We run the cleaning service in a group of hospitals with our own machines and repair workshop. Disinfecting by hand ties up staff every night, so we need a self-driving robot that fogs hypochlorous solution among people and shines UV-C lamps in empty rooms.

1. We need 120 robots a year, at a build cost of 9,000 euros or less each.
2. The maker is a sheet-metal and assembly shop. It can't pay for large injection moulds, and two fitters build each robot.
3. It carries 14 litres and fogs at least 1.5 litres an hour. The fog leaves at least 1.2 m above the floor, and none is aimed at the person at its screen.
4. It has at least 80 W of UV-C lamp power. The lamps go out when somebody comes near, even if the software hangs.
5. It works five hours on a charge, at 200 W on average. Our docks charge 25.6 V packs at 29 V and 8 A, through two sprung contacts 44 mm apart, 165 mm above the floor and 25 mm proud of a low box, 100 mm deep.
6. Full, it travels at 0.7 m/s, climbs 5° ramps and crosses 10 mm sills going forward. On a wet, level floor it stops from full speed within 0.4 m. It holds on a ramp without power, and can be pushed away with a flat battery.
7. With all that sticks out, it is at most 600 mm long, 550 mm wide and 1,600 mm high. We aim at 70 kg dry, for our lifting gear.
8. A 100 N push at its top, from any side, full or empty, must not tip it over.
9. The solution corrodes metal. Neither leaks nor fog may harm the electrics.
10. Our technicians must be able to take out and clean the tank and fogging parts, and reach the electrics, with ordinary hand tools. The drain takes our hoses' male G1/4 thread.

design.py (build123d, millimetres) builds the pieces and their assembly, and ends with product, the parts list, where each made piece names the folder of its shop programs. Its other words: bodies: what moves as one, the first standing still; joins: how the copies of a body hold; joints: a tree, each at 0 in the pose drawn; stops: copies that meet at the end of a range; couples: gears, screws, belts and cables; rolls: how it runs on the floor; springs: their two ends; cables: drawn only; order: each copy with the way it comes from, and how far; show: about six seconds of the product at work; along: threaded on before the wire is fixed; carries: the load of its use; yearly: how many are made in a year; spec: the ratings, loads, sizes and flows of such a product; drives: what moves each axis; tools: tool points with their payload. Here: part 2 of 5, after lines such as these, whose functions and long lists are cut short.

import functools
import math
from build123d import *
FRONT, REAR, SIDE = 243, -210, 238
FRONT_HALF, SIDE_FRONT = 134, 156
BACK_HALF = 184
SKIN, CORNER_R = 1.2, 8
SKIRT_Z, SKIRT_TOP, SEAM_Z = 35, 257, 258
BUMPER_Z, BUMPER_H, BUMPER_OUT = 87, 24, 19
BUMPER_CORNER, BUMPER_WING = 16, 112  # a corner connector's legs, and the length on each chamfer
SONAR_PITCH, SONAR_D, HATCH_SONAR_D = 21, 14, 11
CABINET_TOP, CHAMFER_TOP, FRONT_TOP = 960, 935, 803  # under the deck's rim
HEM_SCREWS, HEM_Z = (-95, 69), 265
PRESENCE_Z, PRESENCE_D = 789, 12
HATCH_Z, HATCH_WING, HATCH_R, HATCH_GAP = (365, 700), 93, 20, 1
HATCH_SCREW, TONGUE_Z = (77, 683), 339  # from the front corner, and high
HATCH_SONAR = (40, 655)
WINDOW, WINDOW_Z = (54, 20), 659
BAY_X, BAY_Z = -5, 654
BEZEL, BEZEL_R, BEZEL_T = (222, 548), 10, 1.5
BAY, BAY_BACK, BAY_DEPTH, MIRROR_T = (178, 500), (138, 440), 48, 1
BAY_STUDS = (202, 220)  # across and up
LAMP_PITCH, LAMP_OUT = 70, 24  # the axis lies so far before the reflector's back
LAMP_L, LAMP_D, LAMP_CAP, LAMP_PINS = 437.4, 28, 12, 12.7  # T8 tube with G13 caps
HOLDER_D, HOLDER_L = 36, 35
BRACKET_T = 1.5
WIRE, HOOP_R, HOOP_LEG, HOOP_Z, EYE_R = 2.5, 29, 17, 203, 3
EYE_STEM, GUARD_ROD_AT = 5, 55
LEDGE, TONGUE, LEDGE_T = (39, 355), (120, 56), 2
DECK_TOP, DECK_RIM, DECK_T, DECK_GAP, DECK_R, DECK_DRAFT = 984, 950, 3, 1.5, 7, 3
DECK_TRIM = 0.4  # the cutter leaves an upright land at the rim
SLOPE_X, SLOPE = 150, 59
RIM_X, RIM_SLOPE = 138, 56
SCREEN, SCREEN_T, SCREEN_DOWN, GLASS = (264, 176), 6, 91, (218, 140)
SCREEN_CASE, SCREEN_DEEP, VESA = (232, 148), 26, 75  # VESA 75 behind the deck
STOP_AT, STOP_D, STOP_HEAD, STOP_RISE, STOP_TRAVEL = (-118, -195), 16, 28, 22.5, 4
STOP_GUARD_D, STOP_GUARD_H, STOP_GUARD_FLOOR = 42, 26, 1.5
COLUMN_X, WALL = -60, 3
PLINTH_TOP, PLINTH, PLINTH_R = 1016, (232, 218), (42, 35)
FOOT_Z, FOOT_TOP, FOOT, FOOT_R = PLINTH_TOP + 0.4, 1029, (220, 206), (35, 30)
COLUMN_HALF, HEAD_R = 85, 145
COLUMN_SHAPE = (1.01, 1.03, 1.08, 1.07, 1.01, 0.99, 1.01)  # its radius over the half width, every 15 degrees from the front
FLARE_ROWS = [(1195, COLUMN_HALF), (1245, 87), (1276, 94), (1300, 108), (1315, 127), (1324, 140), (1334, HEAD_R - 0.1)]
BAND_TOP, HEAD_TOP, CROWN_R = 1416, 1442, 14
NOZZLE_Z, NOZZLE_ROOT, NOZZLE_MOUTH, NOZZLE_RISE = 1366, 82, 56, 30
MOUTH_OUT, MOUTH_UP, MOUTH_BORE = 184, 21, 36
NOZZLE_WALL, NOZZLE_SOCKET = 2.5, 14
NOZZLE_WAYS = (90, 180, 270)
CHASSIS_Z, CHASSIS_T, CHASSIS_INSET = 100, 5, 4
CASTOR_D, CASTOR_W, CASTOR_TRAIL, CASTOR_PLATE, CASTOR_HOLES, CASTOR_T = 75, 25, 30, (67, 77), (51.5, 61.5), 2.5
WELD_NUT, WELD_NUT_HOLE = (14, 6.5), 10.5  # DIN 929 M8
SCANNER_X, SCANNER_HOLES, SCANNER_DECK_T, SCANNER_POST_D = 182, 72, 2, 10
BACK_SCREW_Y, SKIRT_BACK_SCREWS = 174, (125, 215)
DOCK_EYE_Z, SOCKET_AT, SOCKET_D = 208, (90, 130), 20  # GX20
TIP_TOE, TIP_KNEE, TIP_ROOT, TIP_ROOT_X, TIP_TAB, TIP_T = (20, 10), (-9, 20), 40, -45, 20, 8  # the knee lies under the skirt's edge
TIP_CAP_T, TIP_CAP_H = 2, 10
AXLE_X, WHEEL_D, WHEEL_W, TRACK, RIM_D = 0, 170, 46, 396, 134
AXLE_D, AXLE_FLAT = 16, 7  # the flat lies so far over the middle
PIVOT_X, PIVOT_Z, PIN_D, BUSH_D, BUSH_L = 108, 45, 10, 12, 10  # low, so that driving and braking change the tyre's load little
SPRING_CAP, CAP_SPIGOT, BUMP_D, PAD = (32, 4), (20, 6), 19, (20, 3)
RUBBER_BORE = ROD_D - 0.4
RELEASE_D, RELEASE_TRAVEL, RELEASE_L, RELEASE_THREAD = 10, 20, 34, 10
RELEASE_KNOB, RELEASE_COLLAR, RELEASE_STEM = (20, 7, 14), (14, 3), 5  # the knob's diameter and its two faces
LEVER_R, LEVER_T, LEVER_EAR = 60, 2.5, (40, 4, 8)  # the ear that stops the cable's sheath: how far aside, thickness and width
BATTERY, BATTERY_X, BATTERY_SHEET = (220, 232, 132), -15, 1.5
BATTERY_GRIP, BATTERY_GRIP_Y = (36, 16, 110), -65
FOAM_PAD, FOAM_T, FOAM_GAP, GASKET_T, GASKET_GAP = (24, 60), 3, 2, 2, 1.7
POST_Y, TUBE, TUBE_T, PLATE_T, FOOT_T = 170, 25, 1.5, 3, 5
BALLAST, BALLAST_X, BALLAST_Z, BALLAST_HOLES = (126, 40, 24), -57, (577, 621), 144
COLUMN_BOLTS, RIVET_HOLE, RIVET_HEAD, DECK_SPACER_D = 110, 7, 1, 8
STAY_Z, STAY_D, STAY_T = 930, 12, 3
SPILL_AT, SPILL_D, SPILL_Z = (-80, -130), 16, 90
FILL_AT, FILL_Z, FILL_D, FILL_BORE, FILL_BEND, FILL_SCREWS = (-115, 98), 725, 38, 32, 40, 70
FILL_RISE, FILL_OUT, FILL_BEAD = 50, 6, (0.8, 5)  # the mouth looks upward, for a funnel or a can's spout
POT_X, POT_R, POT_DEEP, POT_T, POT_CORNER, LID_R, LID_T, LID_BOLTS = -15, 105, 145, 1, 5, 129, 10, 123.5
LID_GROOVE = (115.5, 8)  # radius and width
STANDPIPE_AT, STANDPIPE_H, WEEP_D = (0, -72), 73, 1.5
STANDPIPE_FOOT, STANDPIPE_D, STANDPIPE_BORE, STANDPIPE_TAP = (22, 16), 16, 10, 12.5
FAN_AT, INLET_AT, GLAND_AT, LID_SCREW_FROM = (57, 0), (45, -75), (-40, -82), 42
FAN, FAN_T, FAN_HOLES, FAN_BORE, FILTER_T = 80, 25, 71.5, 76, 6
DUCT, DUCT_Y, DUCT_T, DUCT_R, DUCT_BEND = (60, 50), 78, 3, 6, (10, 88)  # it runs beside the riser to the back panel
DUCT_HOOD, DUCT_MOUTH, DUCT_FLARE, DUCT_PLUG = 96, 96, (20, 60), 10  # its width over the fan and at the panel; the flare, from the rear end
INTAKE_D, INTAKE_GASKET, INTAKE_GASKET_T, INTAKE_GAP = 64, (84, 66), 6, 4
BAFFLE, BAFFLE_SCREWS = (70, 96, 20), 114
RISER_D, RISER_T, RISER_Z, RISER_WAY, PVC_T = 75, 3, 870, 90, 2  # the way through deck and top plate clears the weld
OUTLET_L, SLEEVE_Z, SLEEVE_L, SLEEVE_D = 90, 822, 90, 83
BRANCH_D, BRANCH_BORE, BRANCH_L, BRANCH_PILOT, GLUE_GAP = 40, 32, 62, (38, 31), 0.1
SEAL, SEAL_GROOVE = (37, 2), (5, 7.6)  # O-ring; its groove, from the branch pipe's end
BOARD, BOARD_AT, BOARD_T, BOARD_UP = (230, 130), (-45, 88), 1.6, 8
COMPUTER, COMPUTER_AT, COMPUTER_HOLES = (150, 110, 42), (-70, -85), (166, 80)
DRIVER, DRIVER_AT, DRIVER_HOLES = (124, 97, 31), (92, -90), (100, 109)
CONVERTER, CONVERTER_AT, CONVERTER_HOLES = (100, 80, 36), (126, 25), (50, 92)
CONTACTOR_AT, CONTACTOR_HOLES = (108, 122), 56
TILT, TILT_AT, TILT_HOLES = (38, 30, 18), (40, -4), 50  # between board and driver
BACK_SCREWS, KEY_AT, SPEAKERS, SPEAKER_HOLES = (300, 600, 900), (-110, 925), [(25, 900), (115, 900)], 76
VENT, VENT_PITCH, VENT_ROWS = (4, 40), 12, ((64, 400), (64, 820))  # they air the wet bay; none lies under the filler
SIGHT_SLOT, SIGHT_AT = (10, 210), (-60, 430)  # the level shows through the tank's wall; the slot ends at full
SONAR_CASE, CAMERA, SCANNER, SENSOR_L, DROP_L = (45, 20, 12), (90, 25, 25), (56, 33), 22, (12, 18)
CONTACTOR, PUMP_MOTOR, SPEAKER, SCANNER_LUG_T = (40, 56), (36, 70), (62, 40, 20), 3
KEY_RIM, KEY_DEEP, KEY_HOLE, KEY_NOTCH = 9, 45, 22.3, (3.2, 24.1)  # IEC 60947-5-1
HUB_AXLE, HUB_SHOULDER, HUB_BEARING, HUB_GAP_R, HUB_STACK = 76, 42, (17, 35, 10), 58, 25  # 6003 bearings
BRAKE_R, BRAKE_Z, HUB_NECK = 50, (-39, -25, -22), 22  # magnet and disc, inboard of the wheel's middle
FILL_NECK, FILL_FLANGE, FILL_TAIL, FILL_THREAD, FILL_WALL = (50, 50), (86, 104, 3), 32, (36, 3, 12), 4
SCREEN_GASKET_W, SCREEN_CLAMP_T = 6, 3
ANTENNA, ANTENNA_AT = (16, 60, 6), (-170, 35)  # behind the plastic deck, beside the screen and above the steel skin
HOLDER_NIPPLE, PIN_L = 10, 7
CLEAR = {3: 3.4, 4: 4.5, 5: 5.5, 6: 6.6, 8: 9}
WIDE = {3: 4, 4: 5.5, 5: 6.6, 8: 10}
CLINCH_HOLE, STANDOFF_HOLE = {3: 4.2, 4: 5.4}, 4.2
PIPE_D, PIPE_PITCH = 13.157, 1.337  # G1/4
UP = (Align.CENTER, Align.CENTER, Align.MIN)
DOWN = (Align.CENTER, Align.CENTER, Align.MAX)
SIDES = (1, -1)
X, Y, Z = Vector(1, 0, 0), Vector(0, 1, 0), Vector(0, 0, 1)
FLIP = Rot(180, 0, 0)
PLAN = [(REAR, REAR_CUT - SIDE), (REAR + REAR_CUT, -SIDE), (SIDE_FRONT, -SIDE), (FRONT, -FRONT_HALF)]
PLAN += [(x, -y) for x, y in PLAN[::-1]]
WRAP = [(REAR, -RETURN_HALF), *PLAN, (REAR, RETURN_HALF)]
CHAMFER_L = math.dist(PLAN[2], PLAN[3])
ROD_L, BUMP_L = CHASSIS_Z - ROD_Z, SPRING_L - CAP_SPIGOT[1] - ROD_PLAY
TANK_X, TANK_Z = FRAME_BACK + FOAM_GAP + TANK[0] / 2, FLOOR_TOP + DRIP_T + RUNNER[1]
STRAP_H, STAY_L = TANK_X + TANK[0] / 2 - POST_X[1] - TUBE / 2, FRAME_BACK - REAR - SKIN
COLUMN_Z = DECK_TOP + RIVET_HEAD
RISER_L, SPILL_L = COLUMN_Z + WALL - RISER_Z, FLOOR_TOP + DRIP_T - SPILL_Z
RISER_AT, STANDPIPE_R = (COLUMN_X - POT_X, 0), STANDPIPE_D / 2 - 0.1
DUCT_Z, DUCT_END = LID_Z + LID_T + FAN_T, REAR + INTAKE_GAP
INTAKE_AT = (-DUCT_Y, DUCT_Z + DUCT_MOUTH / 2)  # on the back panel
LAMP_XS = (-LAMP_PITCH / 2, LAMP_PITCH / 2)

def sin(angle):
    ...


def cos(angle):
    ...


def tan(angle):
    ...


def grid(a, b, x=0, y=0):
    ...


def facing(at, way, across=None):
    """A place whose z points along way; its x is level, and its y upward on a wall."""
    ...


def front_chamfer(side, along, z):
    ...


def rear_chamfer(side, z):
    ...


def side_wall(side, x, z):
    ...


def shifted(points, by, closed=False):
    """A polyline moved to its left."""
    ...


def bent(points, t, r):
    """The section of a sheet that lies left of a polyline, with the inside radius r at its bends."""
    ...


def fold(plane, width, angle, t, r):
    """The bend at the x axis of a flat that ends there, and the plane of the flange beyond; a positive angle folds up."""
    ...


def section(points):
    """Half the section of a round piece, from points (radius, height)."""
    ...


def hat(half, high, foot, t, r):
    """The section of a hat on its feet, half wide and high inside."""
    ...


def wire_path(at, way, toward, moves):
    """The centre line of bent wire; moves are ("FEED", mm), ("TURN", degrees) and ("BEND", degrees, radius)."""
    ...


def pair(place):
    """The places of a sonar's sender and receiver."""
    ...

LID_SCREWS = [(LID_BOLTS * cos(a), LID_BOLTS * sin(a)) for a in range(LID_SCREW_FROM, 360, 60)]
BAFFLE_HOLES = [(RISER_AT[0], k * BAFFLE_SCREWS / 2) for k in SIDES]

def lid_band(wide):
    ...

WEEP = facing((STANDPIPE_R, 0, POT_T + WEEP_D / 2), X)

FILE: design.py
def make_standpipe():
    """Its foot is welded under the pot and tapped G1/4. Its rim keeps 40 of liquid over the discs, and its weep hole, level with the floor, empties the pot when the pump stops."""
    d, long = STANDPIPE_FOOT
    with BuildPart() as pipe:
        Cylinder(d / 2, long, align=DOWN)
        Cylinder(STANDPIPE_R, STANDPIPE_H, align=UP)
        Hole(STANDPIPE_BORE / 2)
        with Locations(facing((0, 0, -long), -Z)):
            Hole(PIPE_D / 2, STANDPIPE_TAP)
        with Locations(WEEP):
            Hole(WEEP_D / 2, STANDPIPE_R)
    return pipe.part


def make_chamber_lid():
    with BuildPart() as lid:
        with BuildSketch():
            Circle(LID_R)
            plain = ((LID_SCREWS, CLEAR[4]), ([RISER_AT], RISER_D + 2 * GLUE_GAP), ([FAN_AT], FAN_BORE))
            tapped = ((grid(FAN_HOLES, FAN_HOLES, *FAN_AT) + BAFFLE_HOLES, 4), ([INLET_AT], PIPE_D), ([GLAND_AT], 12))
            for spots, d in plain + tapped:
                with Locations(*spots):
                    Circle(d / 2, mode=Mode.SUBTRACT)
        extrude(amount=LID_T)
        extrude(lid_band(LID_GROOVE[1]), amount=FOAM_GAP, mode=Mode.SUBTRACT)
    return lid.part


def make_baffle():
    """Keeps the discs' fountains out of the riser."""
    with BuildPart() as baffle:
        extrude(Plane.YZ * hat(BAFFLE[1] / 2, BAFFLE[2], 16, POT_T, POT_T), amount=BAFFLE[0] / 2, both=True)
        with GridLocations(0, BAFFLE_SCREWS, 1, 2):
            Hole(CLEAR[4] / 2)
    return baffle.part


DUCT_L = POT_X + FAN_AT[0] - DUCT_END
DUCT_FACE = facing((-DUCT_L, DUCT_Y, DUCT_MOUTH / 2), -X)
FAN_SCREWS = grid(FAN_HOLES, FAN_HOLES)
DUCT_HOLES = [([FLIP], FAN_BORE), ([DUCT_FACE], INTAKE_D), ([Pos(x, y) * FLIP for x, y in FAN_SCREWS], CLEAR[4]), ([Pos(x, y, DUCT[1]) for x, y in FAN_SCREWS], DUCT_PLUG)]


def duct_block(wall):
    """The air duct's outside about the fan's upper face, less wall."""
    half, lane, mouth, (wide, throat) = DUCT_HOOD / 2, DUCT[0] / 2, DUCT_MOUTH / 2, (x - DUCT_L for x in DUCT_FLARE)
    sides = [(throat, lane), (wide, mouth), (-DUCT_L, mouth)]
    corners = [(half, DUCT_Y + lane), *((x, DUCT_Y + y) for x, y in sides), *((x, DUCT_Y - y) for x, y in sides[::-1]), (-half, DUCT_Y - lane), (-half, -half), (half, -half)]
    with BuildSketch() as outline:
        Polygon(*corners, align=None)
        for corner, r in zip(corners, (DUCT_BEND[1], *[DUCT_BEND[0]] * 9)):
            fillet(outline.vertices().sort_by_distance((*corner, 0))[0], r)
        if wall:
            offset(amount=-wall)
    with BuildSketch() as roof:
        Polygon((wide, DUCT_MOUTH), (throat, DUCT[1]), (DUCT_HOOD, DUCT[1]), (DUCT_HOOD, 2 * DUCT_MOUTH), (-2 * DUCT_L, 2 * DUCT_MOUTH), (-2 * DUCT_L, DUCT_MOUTH), align=None)
        fillet(roof.vertices(), DUCT_BEND[0])
        if wall:
            offset(amount=wall)
    with BuildPart() as block:
        extrude(Plane.XY.offset(wall) * outline.sketch, amount=DUCT_MOUTH)
        extrude(Plane.XZ * roof.sketch, amount=DUCT_L, both=True, mode=Mode.SUBTRACT)
        walls = block.faces().filter_by(lambda f: abs(f.normal_at().Z) < 0.001)
        fillet(walls.edges() - block.edges().filter_by(Axis.Z), DUCT_R - wall)
    return block.part


def make_air_duct():
    """Leads outside air from the filter to the fan, so that the mist chamber has no opening into the cabinet. It sits on the fan with sealant; plugged holes pass the screws."""
    with BuildPart() as duct:
        add(duct_block(0))
        add(duct_block(DUCT_T), mode=Mode.SUBTRACT)
        for places, d in DUCT_HOLES:
            with Locations(*places):
                Hole(d / 2, DUCT_T)
    return duct.part


def make_intake_gasket():
    """Closed-cell EPDM on the back panel, which presses it on the duct's end."""
    return ring(*INTAKE_GASKET, 0, INTAKE_GASKET_T)


def pipe(d, wall, length):
    with BuildPart() as tube:
        Cylinder(d / 2, length, align=UP)
        Hole(d / 2 - wall)
    return tube.part


def make_spill_pipe():
    return pipe(SPILL_D, PVC_T, SPILL_L)


def make_lid_outlet():
    return pipe(RISER_D, PVC_T, OUTLET_L)


def make_riser():
    """Ends flush with the column's floor: the hollow column carries the mist, and what settles runs back into the pot."""
    return pipe(RISER_D, RISER_T, RISER_L)


def make_branch_pipe():
    """About its outer end; the pilot is welded into the head from outside, and the nozzle pushes on over an O-ring."""
    r, floor, (near, far), pilot, step = BRANCH_D / 2, SEAL[0] / 2, SEAL_GROOVE, BRANCH_PILOT[0] / 2, BRANCH_PILOT[1] - BRANCH_L
    with BuildPart() as branch:
        revolve(section([(0, 0), (r - 1, 0), (r, -2), (r, -near), (floor, -near), (floor, -far), (r, -far), (r, step), (pilot, step), (pilot, 1 - BRANCH_L), (pilot - 1, -BRANCH_L), (0, -BRANCH_L)]), Axis.Z)
        Hole(BRANCH_BORE / 2)
    return branch.part


MOUTH = facing((MOUTH_OUT, 0, NOZZLE_Z + MOUTH_UP), (cos(NOZZLE_RISE), 0, sin(NOZZLE_RISE)))  # from the column's axis
MOUTHS = [Rot(0, 0, way) * MOUTH for way in NOZZLE_WAYS]


# ---------------------------------------------------------------- cabinet and lamp bays

BAYS = [side_wall(side, BAY_X, BAY_Z) for side in SIDES]
STUD_SPOTS = [(i * BAY_STUDS[0] / 2, j * BAY_STUDS[1]) for i in SIDES for j in (-1, 0, 1)]
PRESENCE = [*(front_chamfer(side, None, PRESENCE_Z) for side in SIDES), *(rear_chamfer(side, PRESENCE_Z) for side in SIDES)]
HEM = [side_wall(side, x, HEM_Z) for side in SIDES for x in HEM_SCREWS]
CABINET_CLINCHES = [facing((REAR + SKIN, side * BACK_SCREW_Y, z), X) for side in SIDES for z in BACK_SCREWS]
STAY_SCREWS = [facing((REAR, side * POST_Y, STAY_Z), -X) for side in SIDES]
HATCH_SCREWS = [*(front_chamfer(side, *HATCH_SCREW) for side in SIDES), facing((FRONT, 0, TONGUE_Z), X)]
HATCH_SONARS = [front_chamfer(side, *HATCH_SONAR) for side in SIDES]
LEDGE_HOLE, TONGUE_HOLE = 8, 10  # from their edges
EYE_Y = HOOP_Z + EYE_R + EYE_STEM
EYE_XS = [x + k * (HOOP_R - EYE_R) for x in LAMP_XS for k in SIDES]
HOLDER_Y = LAMP_L / 2 + 0.6 + HOLDER_L  # from the bay's middle to a holder's base


def hatch_block(less, out, t):
    """The hatch's outline, less a gap."""
    ends = [tuple(front_chamfer(side, HATCH_WING - less, 0).position)[:2] for side in (-1, 1)]
    z0, z1 = HATCH_Z[0] + less, HATCH_Z[1] - less
    with BuildPart() as block:
        extrude(Plane.XY.offset(z0) * bent(shifted([ends[0], PLAN[3], PLAN[4], ends[1]], -out), t, CORNER_R + SKIN + out - t), amount=z1 - z0)
        corners = block.edges().filter_by(lambda e: abs(e.length - t) < 0.01).sort_by(Axis.X)[:4]
        fillet(corners, HATCH_R - less)
    return block.part


def make_cabinet():
    """The strip over the hatch is parted for bending, then butt-welded and ground flush."""
    clear = 7  # the upper edge runs level so far to each side of a bend
    with BuildPart() as cabinet:
        extrude(Plane.XY.offset(SEAM_Z) * bent(WRAP, SKIN, CORNER_R), amount=CABINET_TOP - SEAM_Z)
        with BuildSketch(Plane.XZ):  # the upper edge follows the deck's slope
            Polygon((RIM_X - clear, CABINET_TOP), (SIDE_FRONT - clear, CHAMFER_TOP), (FRONT + 1, CHAMFER_TOP), (FRONT + 1, CABINET_TOP), align=None)
        extrude(amount=SIDE, both=True, mode=Mode.SUBTRACT)
        for side in SIDES:
            with BuildSketch(Plane(front_chamfer(side, None, 0))):
                half = CHAMFER_L / 2 - clear
                Polygon((side * half, CHAMFER_TOP), (-side * half, FRONT_TOP), (-side * CHAMFER_L, FRONT_TOP), (-side * CHAMFER_L, CHAMFER_TOP), align=None)
            extrude(amount=10, both=True, mode=Mode.SUBTRACT)
        with Locations((FRONT, 0, FRONT_TOP)):
            Box(clear, 2 * FRONT_HALF, CABINET_TOP, align=UP, mode=Mode.SUBTRACT)
        add(hatch_block(0, 2, 5), mode=Mode.SUBTRACT)
        with BuildSketch(*map(Plane, BAYS)):
            RectangleRounded(BAY[0] + 3, BAY[1] + 3, 2)
            with Locations(*STUD_SPOTS):
                Circle(2.6)
        extrude(amount=-SKIN, mode=Mode.SUBTRACT)
        for places, d in ((PRESENCE, PRESENCE_D + 0.2), (HEM, WIDE[3]), (CABINET_CLINCHES, CLINCH_HOLE[4]), (STAY_SCREWS, WIDE[5]), (HATCH_SCREWS[2:], WIDE[4])):
            with Locations(*places):
                Hole(d / 2, 2 * SKIN)
    return cabinet.part


def make_cabinet_stay():
    """Ties the cabinet's top to a rear post."""
    return pipe(STAY_D, STAY_T, STAY_L)


def make_hatch():
    with BuildPart() as hatch:
        add(hatch_block(HATCH_GAP, 0, SKIN))
        for places, d in ((HATCH_SCREWS[:2], WIDE[4]), ([spot for place in HATCH_SONARS for spot in pair(place)], HATCH_SONAR_D + 0.2)):
            with Locations(*places):
                Hole(d / 2, 2 * SKIN)
        with BuildSketch(Plane(facing((FRONT, 0, WINDOW_Z), X))):
            RectangleRounded(*WINDOW, 2)
        extrude(amount=-SKIN, mode=Mode.SUBTRACT)
    return hatch.part


def make_hatch_ledge():
    """About its nut."""
    with BuildPart() as ledge:
        with BuildSketch():
            with Locations((LEDGE[0] / 2 - LEDGE_HOLE, sum(HATCH_Z) / 2 - HATCH_SCREW[1])):
                RectangleRounded(*LEDGE, 3)
            Circle(CLINCH_HOLE[4] / 2, mode=Mode.SUBTRACT)
        extrude(amount=LEDGE_T / 2, both=True)
    return ledge.part


def make_hatch_tongue():
    """About its nut."""
    with BuildPart() as tongue:
        with BuildSketch():
            with Locations((0, TONGUE[1] / 2 - TONGUE_HOLE)):
                RectangleRounded(*TONGUE, 5)
            Circle(CLINCH_HOLE[4] / 2, mode=Mode.SUBTRACT)
        extrude(amount=-LEDGE_T)
    return tongue.part


BACK_STANDOFFS = [(u + k * SPEAKER_HOLES / 2, z) for u, z in SPEAKERS for k in SIDES]
FILTER_SCREWS = grid(FAN_HOLES, FAN_HOLES, *INTAKE_AT)
FILL_DROP = FILL_OUT * tan(FILL_RISE)  # the neck's axis passes the panel so far under the mouth
FILL_HOLES = [(-FILL_AT[1] + k * FILL_SCREWS / 2, FILL_Z - FILL_DROP) for k in SIDES]


def make_back_panel():
    z0, z1 = SEAM_Z, DECK_RIM - 1
    with BuildPart() as panel:
        with BuildSketch():
            with Locations((0, (z0 + z1) / 2)):
                RectangleRounded(2 * BACK_HALF, z1 - z0, 3)
            with Locations(*VENT_ROWS), GridLocations(VENT_PITCH, 0, 13, 1):
                SlotOverall(VENT[1], VENT[0], rotation=90, mode=Mode.SUBTRACT)
            with Locations(*SPEAKERS), GridLocations(0, 8, 1, 3):
                SlotOverall(VENT[1], VENT[0], mode=Mode.SUBTRACT)
            with Locations((0, TANK_Z + 10)):  # the drain valve stands out here
                RectangleRounded(70, 60, 12, mode=Mode.SUBTRACT)
            with Locations(SIGHT_AT):
                SlotOverall(SIGHT_SLOT[1], SIGHT_SLOT[0], rotation=90, mode=Mode.SUBTRACT)
            with Locations((-FILL_AT[1], FILL_Z - FILL_DROP)):
                SlotOverall(round(FILL_NECK[0] / cos(FILL_RISE)) + 6, FILL_NECK[0] + 2, rotation=90, mode=Mode.SUBTRACT)
            with Locations((KEY_AT[0], KEY_AT[1] + KEY_NOTCH[1] - KEY_HOLE / 2)):
                Rectangle(KEY_NOTCH[0], 5, align=(Align.CENTER, Align.MAX), mode=Mode.SUBTRACT)
            screws = [(side * BACK_SCREW_Y, z) for side in SIDES for z in BACK_SCREWS]
            stays = [(side * POST_Y, STAY_Z) for side in SIDES]
            for spots, d in ((screws, WIDE[4]), (FILL_HOLES, CLEAR[4]), (BACK_STANDOFFS, STANDOFF_HOLE), ([KEY_AT], KEY_HOLE), (stays, STAY_D), ([INTAKE_AT], INTAKE_D), (FILTER_SCREWS, CLINCH_HOLE[4])):
                with Locations(*spots):
                    Circle(d / 2, mode=Mode.SUBTRACT)
        extrude(amount=-SKIN)
    return panel.part


def make_bay_frame():
    with BuildPart() as frame:
        with BuildSketch():
            RectangleRounded(*BEZEL, BEZEL_R)
            RectangleRounded(*BAY, 2, mode=Mode.SUBTRACT)
        extrude(amount=BEZEL_T)
    return frame.part

def make_reflector():
    t, (wide, high), rise = MIRROR_T, BAY_BACK, BAY_DEPTH - SKIN
    side_angle, end_angle, flange = 67, 57, 18
    side_l = (rise - 3 * t * (1 - cos(side_angle))) / sin(side_angle)
    end_l = (rise - 0.3 - t * (1 - cos(end_angle))) / sin(end_angle)
    with BuildPart() as reflector:
        with BuildSketch(Plane.XY.offset(-BAY_DEPTH - t)):
            Rectangle(wide, high)
            with Locations(*[(x, k * EYE_Y) for x in EYE_XS for k in SIDES]):
                Circle(CLEAR[3] / 2, mode=Mode.SUBTRACT)
        extrude(amount=t)
        for k in SIDES:
            bend, wall = fold(Plane((k * wide / 2, 0, -BAY_DEPTH - t), -Y * k, Z), high, side_angle, t, t)
            add(bend)
            spread = side_l * sin(side_angle) / tan(end_angle)
            with BuildSketch(wall):
                Polygon((-high / 2, 0), (high / 2, 0), (high / 2 + spread, side_l), (-high / 2 - spread, side_l), align=None)
            extrude(amount=t)
            bend, lip = fold(Plane(wall.from_local_coords((0, side_l)), wall.x_dir, wall.z_dir), high + 2 * spread, -side_angle, t, t)
            add(bend)
            with BuildSketch(lip):  # flange for the frame's studs
                Rectangle(high + 2 * spread, flange, align=(Align.CENTER, Align.MIN))
            extrude(amount=t)
            bend, wall = fold(Plane((0, k * high / 2, -BAY_DEPTH - t), X * k, Z), wide, end_angle, t, t)
            add(bend)
            spread = end_l * sin(end_angle) / tan(side_angle)
            with BuildSketch(wall):
                Polygon((-wide / 2, 0), (wide / 2, 0), (wide / 2 + spread, end_l), (-wide / 2 - spread, end_l), align=None)
                with Locations(*[(x, 5 + end_l) for x in LAMP_XS]):  # the holders stand in these notches
                    SlotOverall(2 * end_l, HOLDER_D + 2, rotation=90, mode=Mode.SUBTRACT)
            extrude(amount=t)
        with Locations(*STUD_SPOTS):
            Hole(CLEAR[3] / 2)
    return reflector.part


def make_lamp_bracket():
    """In the bay's coordinates, at its upper end."""
    back, top = -BAY_DEPTH - MIRROR_T - BRACKET_T, HOLDER_Y + BRACKET_T
    with BuildPart() as bracket:
        extrude(Plane.YZ * bent([(EYE_Y - 22, back), (top, back), (top, -6)], BRACKET_T, BRACKET_T), amount=BAY_BACK[0] / 2, both=True)
        with Locations(*[(x, EYE_Y, -BAY_DEPTH) for x in EYE_XS]):
            Hole(CLINCH_HOLE[3] / 2, 3 * BRACKET_T)
        with Locations(*[facing((x, top, LAMP_OUT - BAY_DEPTH), Y) for x in LAMP_XS]):
            Hole(5.2, BRACKET_T)
    return bracket.part


# Hoops about the foot of the lamp's axis on the reflector: start, heading, first bend's side, moves
HOOP_STRAIGHT = HOOP_LEG + 1 - WIRE / 2 - EYE_R
END_HOOP = ((HOOP_R - 2 * EYE_R, EYE_STEM, WIRE / 2), Y, X, [
    ("FEED", EYE_R), ("BEND", 180, EYE_R), ("FEED", EYE_STEM), ("TURN", -90), ("BEND", 90, EYE_R), ("FEED", HOOP_STRAIGHT), ("TURN", 90), ("BEND", 180, HOOP_R),
    ("FEED", HOOP_STRAIGHT), ("TURN", -90), ("BEND", 90, EYE_R), ("FEED", EYE_STEM), ("TURN", 90), ("BEND", 180, EYE_R), ("FEED", EYE_R)])
MIDDLE_HOOP = ((HOOP_R, 0, 1), Z, -X, [("FEED", HOOP_LEG), ("BEND", 180, HOOP_R), ("FEED", HOOP_LEG)])
GUARD_ROD_L = 2 * HOOP_Z + 6


def wire(start, way, toward, moves):
    with BuildPart() as piece:
        with BuildSketch(Plane(start, z_dir=way)):
            Circle(WIRE / 2)
        sweep(path=wire_path(start, way, toward, moves))
    return piece.part


def make_end_hoop():
    return wire(*END_HOOP)


def make_middle_hoop():
    return wire(*MIDDLE_HOOP)


def make_guard_rod():
    with BuildPart() as rod:
        Cylinder(WIRE / 2, GUARD_ROD_L)
    return rod.part


# ---------------------------------------------------------------- deck, column and head

SLOPE_PLACE = facing((SLOPE_X + SCREEN_DOWN * cos(SLOPE), 0, DECK_TOP - SCREEN_DOWN * sin(SLOPE)), (sin(SLOPE), 0, cos(SLOPE)))
DECK_HOLES = [((COLUMN_X, 0), RISER_WAY), (STOP_AT, STOP_D + 0.2), *((p, DECK_SPACER_D + 0.5) for p in grid(COLUMN_BOLTS, COLUMN_BOLTS, COLUMN_X))]
SCREEN_CUT, SCREEN_CUT_R = (SCREEN_CASE[0] + 2, SCREEN_CASE[1] + 2), 6


def rim_z(x):
    return DECK_RIM - max(x - RIM_X, 0) * tan(RIM_SLOPE)


def under_rim(reach=300):
    """The side view of all that lies under the deck's lower edge."""
    with BuildSketch(Plane.XZ) as below:
        Polygon((-reach, DECK_RIM), (RIM_X, DECK_RIM), (FRONT, rim_z(FRONT)), (reach, rim_z(FRONT)), (reach, rim_z(FRONT) - 80), (-reach, rim_z(FRONT) - 80), align=None)
    return below.sketch


@functools.cache
def deck_block(wall):
    """The room inside the deck, grown by wall."""
    corners = [Vector(x, y, rim_z(x)) for x, y in shifted(PLAN, -DECK_GAP, closed=True)]
    with BuildPart() as block:
        with Locations((0, 0, DECK_TOP - DECK_T + wall)):
            Box(700, 700, DECK_TOP - rim_z(FRONT) + 30 + wall, align=DOWN)
        split(bisect_by=Plane(SLOPE_PLACE).offset(wall - DECK_T), keep=Keep.BOTTOM)
        for a, b in zip(corners, corners[1:] + corners[:1]):
            if abs(a.Y - b.Y) < 1:
                a, b = Vector(a.X, a.Y, DECK_RIM), Vector(b.X, b.Y, DECK_RIM)
            lean = Z + Z.cross(b - a).normalized() * tan(DECK_DRAFT)
            split(bisect_by=Plane(a, z_dir=(b - a).cross(lean)).offset(wall), keep=Keep.BOTTOM)
        fillet(block.edges() - block.faces().sort_by(Axis.Z)[0].edges(), DECK_R - DECK_T + wall)
    return block.part


def deck_rim():
    """The trimmed rim from above; where it drops along the sides, the draft carries it outward."""
    corners = shifted(PLAN, DECK_TRIM - DECK_GAP - DECK_T, closed=True)
    (x0, y0), (x1, y1) = corners[5], corners[4]
    spread = (DECK_RIM - rim_z(SIDE_FRONT)) * tan(DECK_DRAFT)
    left = [(x1, y1), (x0 - spread * (x1 - x0) / (y0 - y1), y0 + spread), (RIM_X, y0), *corners[6:]]
    with BuildSketch() as rim:
        Polygon(*[(x, -y) for x, y in left[::-1]], *left, align=None)
        fillet(rim.vertices().filter_by(lambda v: abs(v.X - RIM_X) > 1), DECK_R)
    return rim.sketch


def make_deck():
    with BuildPart() as deck:
        add(deck_block(DECK_T))
        extrude(deck_rim(), amount=DECK_TOP + 1, mode=Mode.INTERSECT)
        add(deck_block(0), mode=Mode.SUBTRACT)
        extrude(under_rim(), amount=300, both=True, mode=Mode.SUBTRACT)
        for (x, y), d in DECK_HOLES:
            with Locations((x, y, DECK_TOP)):
                Hole(d / 2, 2 * DECK_T)
        with BuildSketch(Plane(SLOPE_PLACE)):
            RectangleRounded(*SCREEN_CUT, SCREEN_CUT_R)
        extrude(amount=2 * DECK_T, both=True, mode=Mode.SUBTRACT)
    return deck.part


def make_screen_gasket():
    """Closed-cell EPDM."""
    with BuildPart() as gasket:
        with BuildSketch():
            RectangleRounded(*(size + 2 * SCREEN_GASKET_W for size in SCREEN_CUT), SCREEN_CUT_R + SCREEN_GASKET_W)
            RectangleRounded(*SCREEN_CUT, SCREEN_CUT_R, mode=Mode.SUBTRACT)
        extrude(amount=FOAM_T)
    return gasket.part


def make_screen_clamp():
    """Draws the screen onto its gasket from behind the deck."""
    with BuildPart() as clamp:
        extrude(Plane.XZ * hat(SCREEN_CASE[0] / 2 + 4, SCREEN_DEEP - DECK_T, 20, SCREEN_CLAMP_T, SCREEN_CLAMP_T), amount=VESA / 2 + 10, both=True)
        with GridLocations(VESA, VESA, 2, 2):
            Hole(CLEAR[4] / 2)
    return clamp.part


def make_stop_guard():
    with BuildPart() as guard:
        Cylinder(STOP_GUARD_D / 2, STOP_GUARD_H, align=UP)
        with Locations((0, 0, STOP_GUARD_H)):
            CounterBoreHole(STOP_D / 2 + 0.2, STOP_GUARD_D / 2 - 3, STOP_GUARD_H - STOP_GUARD_FLOOR, STOP_GUARD_H)
        with BuildSketch(Plane.XZ):  # the fingers reach the head between two ears
            with Locations((0, STOP_GUARD_H)):
                RectangleRounded(STOP_HEAD, STOP_GUARD_H + 2, 5)
        extrude(amount=STOP_GUARD_D, both=True, mode=Mode.SUBTRACT)
    return guard.part


PLINTH_OPENING = (2 * COLUMN_HALF + 6, 44)


def plinth_block(wall):
    """The plinth's outside, less wall."""
    with BuildPart() as block:
        for z, size, r in zip((DECK_TOP + GLUE_GAP, PLINTH_TOP - wall), PLINTH, PLINTH_R):
            with BuildSketch(Plane.XY.offset(z)):
                RectangleRounded(size - 2 * wall, size - 2 * wall, r - wall)
        loft()
        fillet(block.edges().group_by(Axis.Z)[-1], 5 - wall)
    return block.part


def make_plinth():
    with BuildPart() as plinth:
        add(plinth_block(0))
        add(plinth_block(WALL), mode=Mode.SUBTRACT)
        with BuildSketch(Plane.XY.offset(PLINTH_TOP)):  # the column passes
            RectangleRounded(PLINTH_OPENING[0], PLINTH_OPENING[0], PLINTH_OPENING[1])
        extrude(amount=-WALL, mode=Mode.SUBTRACT)
    return plinth.part


COLUMN_WAY, BRANCH_WAY = RISER_D + 2 * GLUE_GAP, BRANCH_PILOT[0] + 2 * GLUE_GAP
NOZZLE_HOLES, BRANCH_WAY_DEEP = [mouth * Pos(0, 0, -30) for mouth in MOUTHS], 34


def column_section(half, z, wall):
    """A section of the column, which turns into a circle as it widens to the head."""
    left = min(max((HEAD_R - wall - half) / (HEAD_R - COLUMN_HALF), 0), 1)
    shape = (COLUMN_SHAPE[:-1] + COLUMN_SHAPE[:0:-1]) * 2
    points = [Vector(cos(15 * k), sin(15 * k)) * (half + (half + wall) * (share - 1) * left) + Z * z for k, share in enumerate(shape)]
    points = points[6:] + points[:7]
    ahead = -X * (points[0].Y * math.radians(15))
    return Face(Wire([Edge.make_spline(points, [ahead, ahead], parameters=list(range(len(points))), scale=False)]))


@functools.cache
def column_block(wall):
    """The outside of column and head, less wall."""
    flare = Edge.make_spline([Vector(half, z) for z, half in FLARE_ROWS], [Y, Y], scale=False)
    with BuildSketch() as crown:
        with BuildLine():
            Polyline((-HEAD_R, BAND_TOP), (-HEAD_R, 0), (HEAD_R, 0), (HEAD_R, BAND_TOP))
            ThreePointArc((HEAD_R, BAND_TOP), (0, HEAD_TOP), (-HEAD_R, BAND_TOP))
        make_face()
        fillet(crown.vertices().group_by(Axis.Y)[-1], CROWN_R)
        if wall:
            offset(amount=-wall)
        split(bisect_by=Plane.YZ)
        split(bisect_by=Plane.XZ.offset(-FLARE_ROWS[-1][0]), keep=Keep.BOTTOM)
    slant = (FOOT[0] - FOOT[1]) / 2 / (FOOT_TOP - FOOT_Z)
    with BuildPart() as foot:
        inset = wall * (slant + math.hypot(1, slant))
        with BuildSketch(Plane.XY.offset(FOOT_Z + wall)):
            RectangleRounded(FOOT[0] - 2 * inset, FOOT[0] - 2 * inset, FOOT_R[0] - inset)
        extrude(amount=FOOT_TOP - FOOT_Z - 2 * wall, taper=math.degrees(math.atan(slant)))
        fillet(foot.edges().group_by(Axis.Z)[-1], 6 - wall)
        fillet(foot.faces().sort_by(Axis.Z)[0].edges(), 1.5 if wall else 3.5)  # the melt pools in this corner
        extrude(column_section(COLUMN_HALF - wall, COLUMN_Z + wall, wall), amount=FLARE_ROWS[0][0] - COLUMN_Z - wall, dir=Z)
        for z, r in ((COLUMN_Z + wall, 6 - wall), (FOOT_Z + wall, 1 + wall), (FOOT_TOP - wall, 6 + wall)):
            fillet(foot.edges().filter_by(lambda e: abs(e.center().Z - z) < 0.01 and e.length > 400), r)
        spots = [flare @ (k / 28) + Z.cross(flare % (k / 28)) * wall for k in range(29)]
        loft([column_section(p.X, p.Y, wall) for p in spots])
        revolve(Plane.XZ * crown.sketch, Axis.Z)
    return foot.part


def make_column():
    """Column and head in one hollow piece."""
    with BuildPart() as column:
        add(column_block(0))
        add(column_block(WALL), mode=Mode.SUBTRACT)
        with Locations(*NOZZLE_HOLES):
            Hole(BRANCH_WAY / 2, BRANCH_WAY_DEEP)
        for spots, d in (([(0, 0)], COLUMN_WAY), (grid(COLUMN_BOLTS, COLUMN_BOLTS), RIVET_HOLE)):
            with Locations(*[facing((x, y, COLUMN_Z), -Z) for x, y in spots]):
                Hole(d / 2, 2 * WALL)
    return column.part


def head_block():
    """The head's band, as a nozzle meets it."""
    return MOUTH.inverse() * Solid.make_cylinder(HEAD_R + GLUE_GAP, 600, Plane((0, 0, NOZZLE_Z - 300), -X, Z))


def nozzle_block(wall):
    """The nozzle's outside about its mouth, less wall."""
    root = Plane(MOUTH.inverse() * facing((HEAD_R - 8, 0, NOZZLE_Z), X))
    with BuildPart() as block:
        for plane, d in ((root, NOZZLE_ROOT), (Plane.XY.offset(-wall), NOZZLE_MOUTH)):
            with BuildSketch(plane):
                Circle(d / 2 - wall)
        loft()
        if not wall:
            fillet(block.edges().group_by(Axis.Z)[-1], 2)
    return block.part


def nozzle_room():
    """The hollow behind the mouth, round a socket for the branch pipe."""
    r, deep = BRANCH_D / 2 + GLUE_GAP, NOZZLE_WALL + NOZZLE_SOCKET
    with BuildPart() as room:
        add(nozzle_block(NOZZLE_WALL))
        Cylinder(MOUTH_BORE / 2, 2 * NOZZLE_WALL, align=DOWN)
        revolve(section([(r, -NOZZLE_WALL), (r + 0.15, -deep), (r + 2, -deep), (r + 2.2, -NOZZLE_WALL)]), Axis.Z, mode=Mode.SUBTRACT)
    return room.part


def make_nozzle():
    with BuildPart() as nozzle:
        add(nozzle_block(0))
        add(nozzle_room(), mode=Mode.SUBTRACT)
        add(head_block(), mode=Mode.SUBTRACT)
    return nozzle.part


# ---------------------------------------------------------------- standard parts

CAP_HEADS = {4: (7, 3), 5: (8.5, 4), 6: (10, 5), 8: (13, 6)}  # ISO 4762: head and key
BUTTON_HEADS = {3: (5.7, 1.65, 2), 4: (7.6, 2.2, 2.5), 5: (9.5, 2.75, 3)}  # ISO 7380: head, height and key
THUMB_HEADS = {4: (16, 3.5, 8, 9.5), 5: (20, 4, 10, 11.5)}  # DIN 464: head, its thickness, collar and height
CLINCH_NUTS = {3: (6.3, 1.5), 4: (7.9, 2)}  # body and height
NUTS = {3: (5.5, 2.4), 6: (10, 5.2), 10: (16, 5), 12: (18, 6), 20: (23, 2)}  # across flats and height; from M10 they are thin


def hexagon(across, z=0):
    with BuildSketch(Plane.XY.offset(z)) as outline:
        RegularPolygon(across / 2, 6, major_radius=False)
    return outline.sketch


def ring(outside, bore, z0, z1):
    with BuildPart() as part:
        with BuildSketch(Plane.XY.offset(z0)):
            Circle(outside / 2)
            Circle(bore / 2, mode=Mode.SUBTRACT)
        extrude(amount=z1 - z0)
    return part.part


def make_cap_screw(d, length):
    head, key = CAP_HEADS[d]
    with BuildPart() as screw:
        Cylinder(head / 2, d, align=UP)
        Cylinder(d / 2, length, align=DOWN)
        extrude(hexagon(key, d), amount=-d / 2, mode=Mode.SUBTRACT)
    return screw.part


def make_button_screw(d, length):
    head, high, key = BUTTON_HEADS[d]
    with BuildPart() as screw:
        with BuildSketch(Plane.XZ):
            with BuildLine():
                Polyline((0.7 * key, high), (0, high), (0, -length), (d / 2, -length), (d / 2, 0), (head / 2, 0), (head / 2, high / 5))
                RadiusArc((head / 2, high / 5), (0.7 * key, high), -0.6 * head)
            make_face()
        revolve(axis=Axis.Z)
        extrude(hexagon(key, high), amount=-0.6 * high, mode=Mode.SUBTRACT)
    return screw.part


def make_thumb_screw(d, length):
    head, thick, collar, high = THUMB_HEADS[d]
    with BuildPart() as screw:
        revolve(section([(0, -length), (d / 2, -length), (d / 2, 0), (collar / 2, 0), (collar / 2, high - thick), (head / 2, high - thick), (head / 2, high), (0, high)]), Axis.Z)
    return screw.part


def make_foot_cap():
    """About its foot's corner; drawn a little tight."""
    with BuildPart() as cap:
        with Locations((-TIP_TOE[0] / 2, -TIP_CAP_T)):
            Box(TIP_TOE[0] + 2 * TIP_CAP_T, TIP_CAP_H, TIP_T + 2 * TIP_CAP_T, align=(Align.CENTER, Align.MIN, Align.CENTER))
        fillet(cap.edges().filter_by(Axis.Y), TIP_CAP_T)
        with Locations((-TIP_TOE[0] / 2, 0)):
            Box(TIP_TOE[0] - 0.4, TIP_CAP_H, TIP_T - 0.4, align=(Align.CENTER, Align.MIN, Align.CENTER), mode=Mode.SUBTRACT)
    return cap.part


def make_nut(d):
    with BuildPart() as nut:
        extrude(hexagon(NUTS[d][0]), amount=NUTS[d][1])
        Hole(d / 2)
    return nut.part


def make_clinch_nut(d):
    with BuildPart() as nut:
        Cylinder(CLINCH_NUTS[d][0] / 2, CLINCH_NUTS[d][1], align=UP)
        Cylinder(CLINCH_HOLE[d] / 2, 0.9, align=DOWN)
        Hole(d / 2)
    return nut.part


def make_weld_nut():
    with BuildPart() as nut:
        extrude(hexagon(WELD_NUT[0]), amount=WELD_NUT[1])
        Cylinder(WELD_NUT_HOLE / 2 - 0.05, 0.9, align=DOWN)
        Hole(4)
    return nut.part


def make_standoff():
    return ring(STANDOFF_HOLE, 3, 0, BOARD_UP)


def make_rivet_nut():
    with BuildPart() as nut:
        revolve(section([(2.8, RIVET_HEAD), (5, RIVET_HEAD), (5, 0), (3.45, 0), (3.45, -12), (2.5, -12), (2.5, -6.5), (2.8, -6.5)]), Axis.Z)
    return nut.part


def make_closed_rivet_nut():
    with BuildPart() as nut:
        revolve(section([(2.8, RIVET_HEAD), (6.5, RIVET_HEAD), (6.5, 0), (3.45, 0), (3.45, -18), (0, -18), (0, -16), (2.5, -16), (2.5, -6.5), (2.8, -6.5)]), Axis.Z)
    return nut.part


def make_deck_spacer():
    """Takes the column screw's load past the deck's plastic."""
    return ring(DECK_SPACER_D, 5.3, 0, DECK_T)


def make_nozzle_seal():
    with BuildPart() as seal:
        Torus(sum(SEAL) / 2, SEAL[1] / 2)
    return seal.part


def make_weld_stud():
    with BuildPart() as stud:
        revolve(section([(0, 0), (2.25, 0), (2.25, 1), (1.3, 1), (1.3, 2), (1.5, 2), (1.5, 10), (0, 10)]), Axis.Z)
    return stud.part


def make_pivot_clip():
    with BuildPart() as clip:
        add(ring(16, 8, 0, 1))
        Box(10, 6.5, 1, align=(Align.MIN, Align.CENTER, Align.MIN), mode=Mode.SUBTRACT)
    return clip.part


def make_pivot_bush():
    with BuildPart() as bush:
        add(ring(18, PIN_D, 0, 1))
        add(ring(BUSH_D, PIN_D, 1 - BUSH_L, 0))
    return bush.part


def make_bump_sleeve():
    return ring(BUMP_D, RUBBER_BORE, -BUMP_L, 0)


def make_snap_bush(hole, panel):
    r = hole / 2
    with BuildPart() as bush:
        revolve(section([(r - 1.5, 2), (r + 2.5, 2), (r + 2.5, 0), (r - 0.1, 0), (r - 0.1, -panel), (r + 0.4, -panel), (r - 0.6, -panel - 4), (r - 1.5, -panel - 4)]), Axis.Z)
        with PolarLocations(0, 3, 15, 180):
            Box(2 * hole, 1.5, panel + 4, align=DOWN, mode=Mode.SUBTRACT)
    return bush.part


def make_duct_plug():
    """Its bead snaps in behind the wall."""
    r, catch = DUCT_PLUG / 2, -DUCT_T - 0.2
    with BuildPart() as part:
        revolve(section([(0, 1.5), (r + 1.5, 1.5), (r + 1.5, 0), (r, 0), (r, catch), (r + 0.3, catch), (r - 0.3, catch - 2), (r - 1, catch - 2), (r - 1, 0), (0, 0)]), Axis.Z)
    return part.part


def make_gland():
    with BuildPart() as gland:
        extrude(hexagon(15), amount=3.5)
        revolve(section([(0, -8), (6, -8), (6, 5.5), (8.4, 5.5), (8.4, 16), (6, 22), (0, 22)]), Axis.Z)
        Hole(3)
    return gland.part


# ---------------------------------------------------------------- wheels

CASTOR_AXLE = (-CASTOR_TRAIL, 0, CASTOR_D / 2 - CHASSIS_Z)
CASTOR_CROWN, CASTOR_SHEET, CASTOR_HUB, CASTOR_BOLT = -CASTOR_T - 9, 2.5, 32, 8


def make_castor_plate():
    low = CASTOR_CROWN - CASTOR_SHEET - 0.2
    with BuildPart() as plate:
        with BuildSketch():
            RectangleRounded(*CASTOR_PLATE, 6)
            with GridLocations(*CASTOR_HOLES, 2, 2):
                Circle(4.1, mode=Mode.SUBTRACT)
        extrude(amount=-CASTOR_T)
        revolve(section([(0, -CASTOR_T), (18, -CASTOR_T), (23, -CASTOR_T - 4.3), (5, -CASTOR_T - 4.3), (5, low), (7.5, low), (5, low - 2.4), (0, low - 2.4)]), Axis.Z)  # upper race and king pin
    return plate.part


def make_castor_fork():
    with BuildPart() as fork:
        half = CASTOR_HUB / 2
        extrude(Plane.YZ * bent([(-half, -CHASSIS_Z), (-half, CASTOR_CROWN - CASTOR_SHEET), (half, CASTOR_CROWN - CASTOR_SHEET), (half, -CHASSIS_Z)], CASTOR_SHEET, 4), amount=CASTOR_D, both=True)
        with BuildSketch(Plane.XZ):
            with BuildLine():
                Polyline((-25, CASTOR_CROWN), (25, CASTOR_CROWN), (25, CASTOR_CROWN - 10), (3 - CASTOR_TRAIL, CASTOR_AXLE[2] - 12), (-CASTOR_TRAIL - 13, CASTOR_AXLE[2] - 8), close=True)
            make_face()
        extrude(amount=CASTOR_HUB, both=True, mode=Mode.INTERSECT)
        with Locations((0, 0, CASTOR_CROWN)):  # lower race
            Cone(25, 23, 4.5, align=UP)
            Cylinder(5.1, 12, mode=Mode.SUBTRACT)
        with Locations(facing(CASTOR_AXLE, Y)):
            Cylinder(CASTOR_BOLT / 2, CASTOR_HUB + 2 * CASTOR_SHEET)
        for side in SIDES:
            extrude(facing(CASTOR_AXLE, Y * side) * hexagon(13, half + CASTOR_SHEET), amount=5)
    return fork.part


def make_castor_wheel():
    with BuildPart() as wheel:
        with Locations(facing(CASTOR_AXLE, Y)):
            Cylinder(CASTOR_D / 2, CASTOR_W)
            fillet(wheel.edges().filter_by(GeomType.CIRCLE), 4)
            Cylinder(9, CASTOR_HUB - 0.4)
            Hole(CASTOR_BOLT / 2 + 0.1)
    return wheel.part


# The hub motor lies about the wheel's middle, and its axle points to -z
JOURNAL = 19  # the bearings' outer faces
MAGNET_R = HUB_GAP_R + 3
FLUX_RING_R = MAGNET_R + 4


def make_motor_axle():
    with BuildPart() as axle:
        revolve(section([(4, -HUB_AXLE), (AXLE_D / 2, -HUB_AXLE), (AXLE_D / 2, -HUB_SHOULDER), (HUB_NECK / 2, -HUB_SHOULDER), (HUB_NECK / 2, -JOURNAL), (HUB_BEARING[0] / 2, -JOURNAL),
                         (HUB_BEARING[0] / 2, JOURNAL), (0, JOURNAL), (0, -4), (4, -4)]), Axis.Z)
        with Locations((0, AXLE_FLAT, -HUB_SHOULDER)):
            Box(AXLE_D, AXLE_D, HUB_AXLE, align=(Align.CENTER, Align.MIN, Align.MAX), mode=Mode.SUBTRACT)
    return axle.part


def make_motor_stator():
    tip = HUB_GAP_R - 0.6
    with BuildPart() as stator:
        with BuildSketch():
            Circle(tip)
            Circle(tip - 20, mode=Mode.SUBTRACT)
            with PolarLocations(tip - 6, 27):
                Rectangle(14, 4, mode=Mode.SUBTRACT)
        extrude(amount=HUB_STACK / 2, both=True)
        add(ring(2 * tip - 40, HUB_BEARING[0], -3, 3))
    return stator.part


def make_motor_encoder():
    return ring(66, 48, -4.6, -3)


def make_bearing_inner_ring():
    return ring(22.8, HUB_BEARING[0], 0, HUB_BEARING[2])


def make_bearing_outer_ring():
    return ring(HUB_BEARING[1], 23, 0, HUB_BEARING[2])


def make_motor_magnets():
    return ring(2 * MAGNET_R, 2 * HUB_GAP_R, -HUB_STACK / 2, HUB_STACK / 2)


def make_motor_flux_ring():
    """Lines the aluminium rim and carries the flux from magnet to magnet."""
    return ring(2 * FLUX_RING_R, 2 * MAGNET_R, -JOURNAL, JOURNAL)


EAR_Z = BRAKE_Z[0] + LEVER_EAR[2] / 2  # the release cable runs here


def make_brake_magnet():
    """Without current its springs press the armature on the disc; coil, springs, armature and the lever's switch are one body."""
    aside, t, wide = LEVER_EAR
    with BuildPart() as magnet:
        add(ring(2 * BRAKE_R, HUB_NECK, BRAKE_Z[0], BRAKE_Z[1] - 0.2))
        with Locations((0, 0, EAR_Z)), GridLocations(2 * aside, 0, 2, 1):
            Box(t, LEVER_R + 6, wide, align=(Align.CENTER, Align.MIN, Align.CENTER))
        with Locations(facing((0, LEVER_R, EAR_Z), X)):
            Hole(1.5)
    return magnet.part


def make_brake_lever():
    """Turned by its cable, its ball ramps draw the armature off the disc; the ramps are left out."""
    with BuildPart() as lever:
        with BuildSketch(Plane.XY.offset(BRAKE_Z[0] - 0.2)):
            Circle(HUB_NECK / 2 + 7)
            with Locations((0, LEVER_R / 2)):
                SlotCenterToCenter(LEVER_R, 12, rotation=90)
            Circle(HUB_NECK / 2 + 0.1, mode=Mode.SUBTRACT)
        extrude(amount=-LEVER_T)
        with Locations((0, LEVER_R, BRAKE_Z[0] - 0.2)):  # the cable's nipple
            Cylinder(3, LEVER_EAR[2], align=UP)
    return lever.part


def make_brake_disc():
    return ring(2 * BRAKE_R + 6, 76, *BRAKE_Z[1:])


def make_release_body():
    """About the skirt's outer face."""
    with BuildPart() as body:
        Cylinder(RELEASE_COLLAR[0] / 2, RELEASE_COLLAR[1], align=UP)
        Cylinder(RELEASE_D / 2, RELEASE_THREAD, align=DOWN)
        Cylinder(RELEASE_D / 2 - 1, RELEASE_L, align=DOWN)
        with Locations((0, 0, RELEASE_COLLAR[1])):
            CounterBoreHole(1, RELEASE_STEM / 2 + 0.05, RELEASE_L)
    return body.part


def make_release_knob():
    """Pushed in; a detent in its body keeps it in or out."""
    d, z0, z1 = RELEASE_KNOB
    with BuildPart() as knob:
        revolve(section([(0, z1), (d / 2, z1), (d / 2, z0), (4, z0), (4, RELEASE_COLLAR[1]), (RELEASE_STEM / 2, RELEASE_COLLAR[1]), (RELEASE_STEM / 2, 4 - RELEASE_L), (0, 4 - RELEASE_L)]), Axis.Z)
        fillet(knob.edges().filter_by(GeomType.CIRCLE).group_by(SortBy.RADIUS)[-1], 2)
    return knob.part


def make_motor_rotor():
    seat, face = HUB_BEARING[1] / 2, WHEEL_W / 2 - 1
    with BuildPart() as rotor:
        revolve(section([(0, face), (RIM_D / 2, face), (RIM_D / 2, -JOURNAL), (FLUX_RING_R, -JOURNAL), (FLUX_RING_R, JOURNAL), (seat + 5, JOURNAL), (seat + 5, JOURNAL - HUB_BEARING[2]),
                         (seat, JOURNAL - HUB_BEARING[2]), (seat, JOURNAL), (14, JOURNAL), (14, JOURNAL + 0.5), (0, JOURNAL + 0.5)]), Axis.Z)
    return rotor.part


def make_motor_cover():
    seat, face = HUB_BEARING[1] / 2, WHEEL_W / 2 - 1
    with BuildPart() as cover:
        revolve(section([(11.2, -face), (RIM_D / 2, -face), (RIM_D / 2, -JOURNAL), (seat + 5, -JOURNAL), (seat + 5, HUB_BEARING[2] - JOURNAL), (seat, HUB_BEARING[2] - JOURNAL),
                         (seat, -JOURNAL), (14, -JOURNAL), (14, -JOURNAL - 0.5), (11.2, -JOURNAL - 0.5)]), Axis.Z)
    return cover.part


def make_tyre():
    with BuildPart() as tyre:
        Cylinder(WHEEL_D / 2, WHEEL_W)
        fillet(tyre.edges().filter_by(GeomType.CIRCLE), 8)
        Hole(RIM_D / 2)
    return tyre.part


# ---------------------------------------------------------------- electrics

def cased(size, flange, holes):
    """A box on a flange with M4 clearance holes."""
    with BuildPart() as unit:
        Box(*size, align=UP)
        fillet(unit.edges().filter_by(Axis.Z), 3)
        Box(*flange, align=UP)
        with Locations(*holes):
            Hole(CLEAR[4] / 2)
    return unit.part


def make_battery():
    """Its sockets and its handle face the rear."""
    out, wide, high = BATTERY_GRIP
    with BuildPart() as battery:
        with BuildSketch(Plane.XZ.offset(-BATTERY_GRIP_Y)), Locations((-BATTERY[0] / 2, BATTERY[2] / 2)):
            RectangleRounded(2 * out, high, 16)
            RectangleRounded(2 * out - 16, high - 16, 8, mode=Mode.SUBTRACT)
        extrude(amount=wide / 2, both=True)
        with BuildPart() as case:
            Box(*BATTERY, align=UP)
            fillet(case.edges(), 4)
    return battery.part


def make_servo_driver():
    return cased(DRIVER, (DRIVER_HOLES[0] + 16, DRIVER_HOLES[1] + 12, 2), grid(*DRIVER_HOLES))


def make_converter():
    return cased(CONVERTER, (CONVERTER_HOLES[0] + 16, CONVERTER_HOLES[1] + 12, 2), grid(*CONVERTER_HOLES))


def make_tilt_switch():
    return cased(TILT, (TILT_HOLES + 12, TILT[1] - 10, 2), [(k * TILT_HOLES / 2, 0) for k in SIDES])


def make_charging_socket():
    """GX20, about the panel's inner face."""
    with BuildPart() as socket:
        Cylinder(SOCKET_D / 2, 8.5, align=DOWN)
        Cylinder(12, 2.5, align=DOWN)
        add(ring(SOCKET_D, 17, 0, 13))
        with Locations((0, 0, -13.5)), GridLocations(8, 8, 2, 2):
            Cylinder(1.25, 24.5, align=UP)
    return socket.part


def make_computer():
    with BuildPart() as computer:
        add(cased(COMPUTER, (COMPUTER_HOLES[0] + 14, COMPUTER_HOLES[1] + 16, 2), grid(*COMPUTER_HOLES)))
        with Locations((0, 0, COMPUTER[2])), GridLocations(10, 0, 13, 1):
            Box(6, COMPUTER[1], 6, align=DOWN, mode=Mode.SUBTRACT)
    return computer.part


def make_antenna():
    """About its adhesive face."""
    with BuildPart() as antenna:
        Box(*ANTENNA, align=UP)
        fillet(antenna.edges().filter_by(Axis.Z), 3)
    return antenna.part


def make_contactor():
    with BuildPart() as contactor:
        add(cased((CONTACTOR[0], CONTACTOR[0], CONTACTOR[1]), (24, CONTACTOR_HOLES + 12, 2), [(0, k * CONTACTOR_HOLES / 2) for k in SIDES]))
        with Locations((0, 0, CONTACTOR[1])), GridLocations(CONTACTOR[0] / 2, 0, 2, 1):
            Cylinder(5, 4, align=UP)
    return contactor.part


def make_ballast():
    return cased(BALLAST, (BALLAST_HOLES + 12, BALLAST[1] - 10, 2), [(k * BALLAST_HOLES / 2, 0) for k in SIDES])


def make_laser_scanner():
    with BuildPart() as scanner:
        Cylinder(SCANNER[0] / 2, 20, align=UP)
        Cylinder(SCANNER[0] / 2 - 4, SCANNER[1], align=UP)
        fillet(scanner.edges().group_by(Axis.Z)[-1], 4)
        with BuildSketch():
            SlotOverall(SCANNER_HOLES + 10, 10, rotation=90)
            with GridLocations(0, SCANNER_HOLES, 1, 2):
                Circle(CLEAR[3] / 2, mode=Mode.SUBTRACT)
        extrude(amount=SCANNER_LUG_T)
    return scanner.part


def make_depth_camera():
    """About the hatch's inner face."""
    with BuildPart() as camera:
        with BuildSketch():
            RectangleRounded(*CAMERA[:2], 8)
        extrude(amount=-CAMERA[2])
        with BuildSketch():
            RectangleRounded(WINDOW[0] - 0.4, WINDOW[1] - 0.4, 2)
        extrude(amount=SKIN)
    return camera.part


def make_sonar_case():
    """About the panel's outer face."""
    with BuildPart() as case:
        with Locations((0, 0, -SKIN)):
            Box(*SONAR_CASE, align=DOWN)
    return case.part


def make_sonar_horn(d):
    with BuildPart() as horn:
        with Locations((0, 0, -SKIN)):
            Cylinder(d / 2, SKIN + 1, align=UP)
        with Locations((0, 0, 1)):
            Hole(d / 2 - 1.5, 1.5)
    return horn.part


def make_sonar_mesh():
    with BuildPart() as mesh:
        with Locations((0, 0, -0.5)):
            Cylinder(SONAR_D / 2 - 1.5, 1, align=UP)
    return mesh.part

def make_presence_sensor():
    with BuildPart() as sensor:
        Cylinder(9, 2.5, align=UP)
        fillet(sensor.edges().group_by(Axis.Z)[-1], 1.2)
        Cylinder(PRESENCE_D / 2, SENSOR_L, align=DOWN)
    return sensor.part


def make_presence_lens():
    with BuildPart() as lens:
        with Locations((0, 0, 2.5)):
            Cone(2.5, 1.5, 0.8, align=UP)
    return lens.part


def make_drop_sensor():
    with BuildPart() as sensor:
        with Locations((0, 0, DROP_L[0])):
            Cylinder(6, sum(DROP_L), align=DOWN)
    return sensor.part


CORNER_TURN = math.degrees(math.atan2(FRONT - SIDE_FRONT, SIDE - FRONT_HALF))


def safety_edge(length):
    with BuildPart() as strip:
        Box(length, BUMPER_H, BUMPER_OUT, align=UP)
        fillet(strip.edges().group_by(Axis.Z)[-1].filter_by(Axis.X), 9)
    return strip.part


def make_front_bumper():
    return safety_edge(2 * (FRONT_HALF - BUMPER_CORNER))


def make_bumper_wing():
    return safety_edge(BUMPER_WING)


def make_bumper_corner():
    """About the skirt's corner. It plugs into the two straight lengths and carries their loop on; its plugs are left out."""
    x, y = -BUMPER_CORNER * sin(CORNER_TURN / 2), BUMPER_CORNER * cos(CORNER_TURN / 2)
    with BuildPart() as corner:
        extrude(bent([(x, y), (0, 0), (x, -y)], BUMPER_OUT, CORNER_R + SKIN), amount=BUMPER_H / 2, both=True)
        fillet(corner.edges().filter_by(Plane.XY).filter_by(lambda e: e.center().X > BUMPER_OUT / 2), 9)
    return corner.part


def make_rear_bumper():
    return safety_edge(2 * BACK_HALF)


def make_screen():
    """About the deck's sloped face."""
    with BuildPart() as screen:
        with BuildSketch(Plane.XY.offset(FOAM_GAP)):
            RectangleRounded(*SCREEN, 6)
        extrude(amount=SCREEN_T - FOAM_GAP)
        fillet(screen.edges().group_by(Axis.Z)[-1], 1.5)
        with BuildSketch(Plane.XY.offset(FOAM_GAP)):
            RectangleRounded(*SCREEN_CASE, SCREEN_CUT_R)
        extrude(amount=-SCREEN_DEEP - FOAM_GAP)
        with Locations((0, 0, SCREEN_T)):
            Box(*GLASS, 2, align=DOWN, mode=Mode.SUBTRACT)
        with Locations(*[facing((x, y, -SCREEN_DEEP), -Z) for x, y in grid(VESA, VESA)]):
            Hole(2, 8)
    return screen.part


def make_screen_glass():
    with BuildPart() as glass:
        with Locations((0, 0, SCREEN_T - 2)):
            Box(GLASS[0] - 2, GLASS[1] - 2, 1, align=UP)
    return glass.part


def make_lamp_tube():
    end = LAMP_L / 2 - LAMP_CAP
    return ring(LAMP_D - 2, LAMP_D - 4, -end, end)


def make_lamp_cap():
    """G13, about the lamp's middle."""
    end = LAMP_L / 2
    with BuildPart() as cap:
        with Locations((0, 0, end)):
            Cylinder(LAMP_D / 2, LAMP_CAP, align=DOWN)
            with GridLocations(LAMP_PINS, 0, 2, 1):
                Cylinder(1.2, PIN_L, align=UP)
        with Locations((0, 0, end - LAMP_CAP)), GridLocations(LAMP_PINS, 0, 2, 1):  # the filament's wires
            Cylinder(0.5, 24, align=DOWN)
        with Locations(facing((0, 0, end - LAMP_CAP - 24), X)):
            Cylinder(1.2, LAMP_PINS + 3)
    return cap.part


def make_lamp_holder():
    """G13; the pins slide in from +y and turn a quarter."""
    deep = PIN_L + 0.5
    with BuildPart() as holder:
        Cylinder(HOLDER_D / 2, HOLDER_L, align=UP)
        chamfer(holder.edges().filter_by(GeomType.CIRCLE), 1.5)
        Cylinder(5, HOLDER_NIPPLE, align=DOWN)
        add(ring(LAMP_PINS + 2.4, LAMP_PINS - 2.4, HOLDER_L - deep, HOLDER_L), mode=Mode.SUBTRACT)
        with Locations((0, HOLDER_D / 2 - LAMP_PINS / 2, HOLDER_L)):
            Box(2.8, HOLDER_D, deep, align=DOWN, mode=Mode.SUBTRACT)
        with Locations(facing((0, 0, -HOLDER_NIPPLE), -Z)):
            Hole(3, HOLDER_NIPPLE)
    return holder.part


STOP_PANEL, STOP_COLLAR = STOP_GUARD_FLOOR + DECK_T, (20, 5)
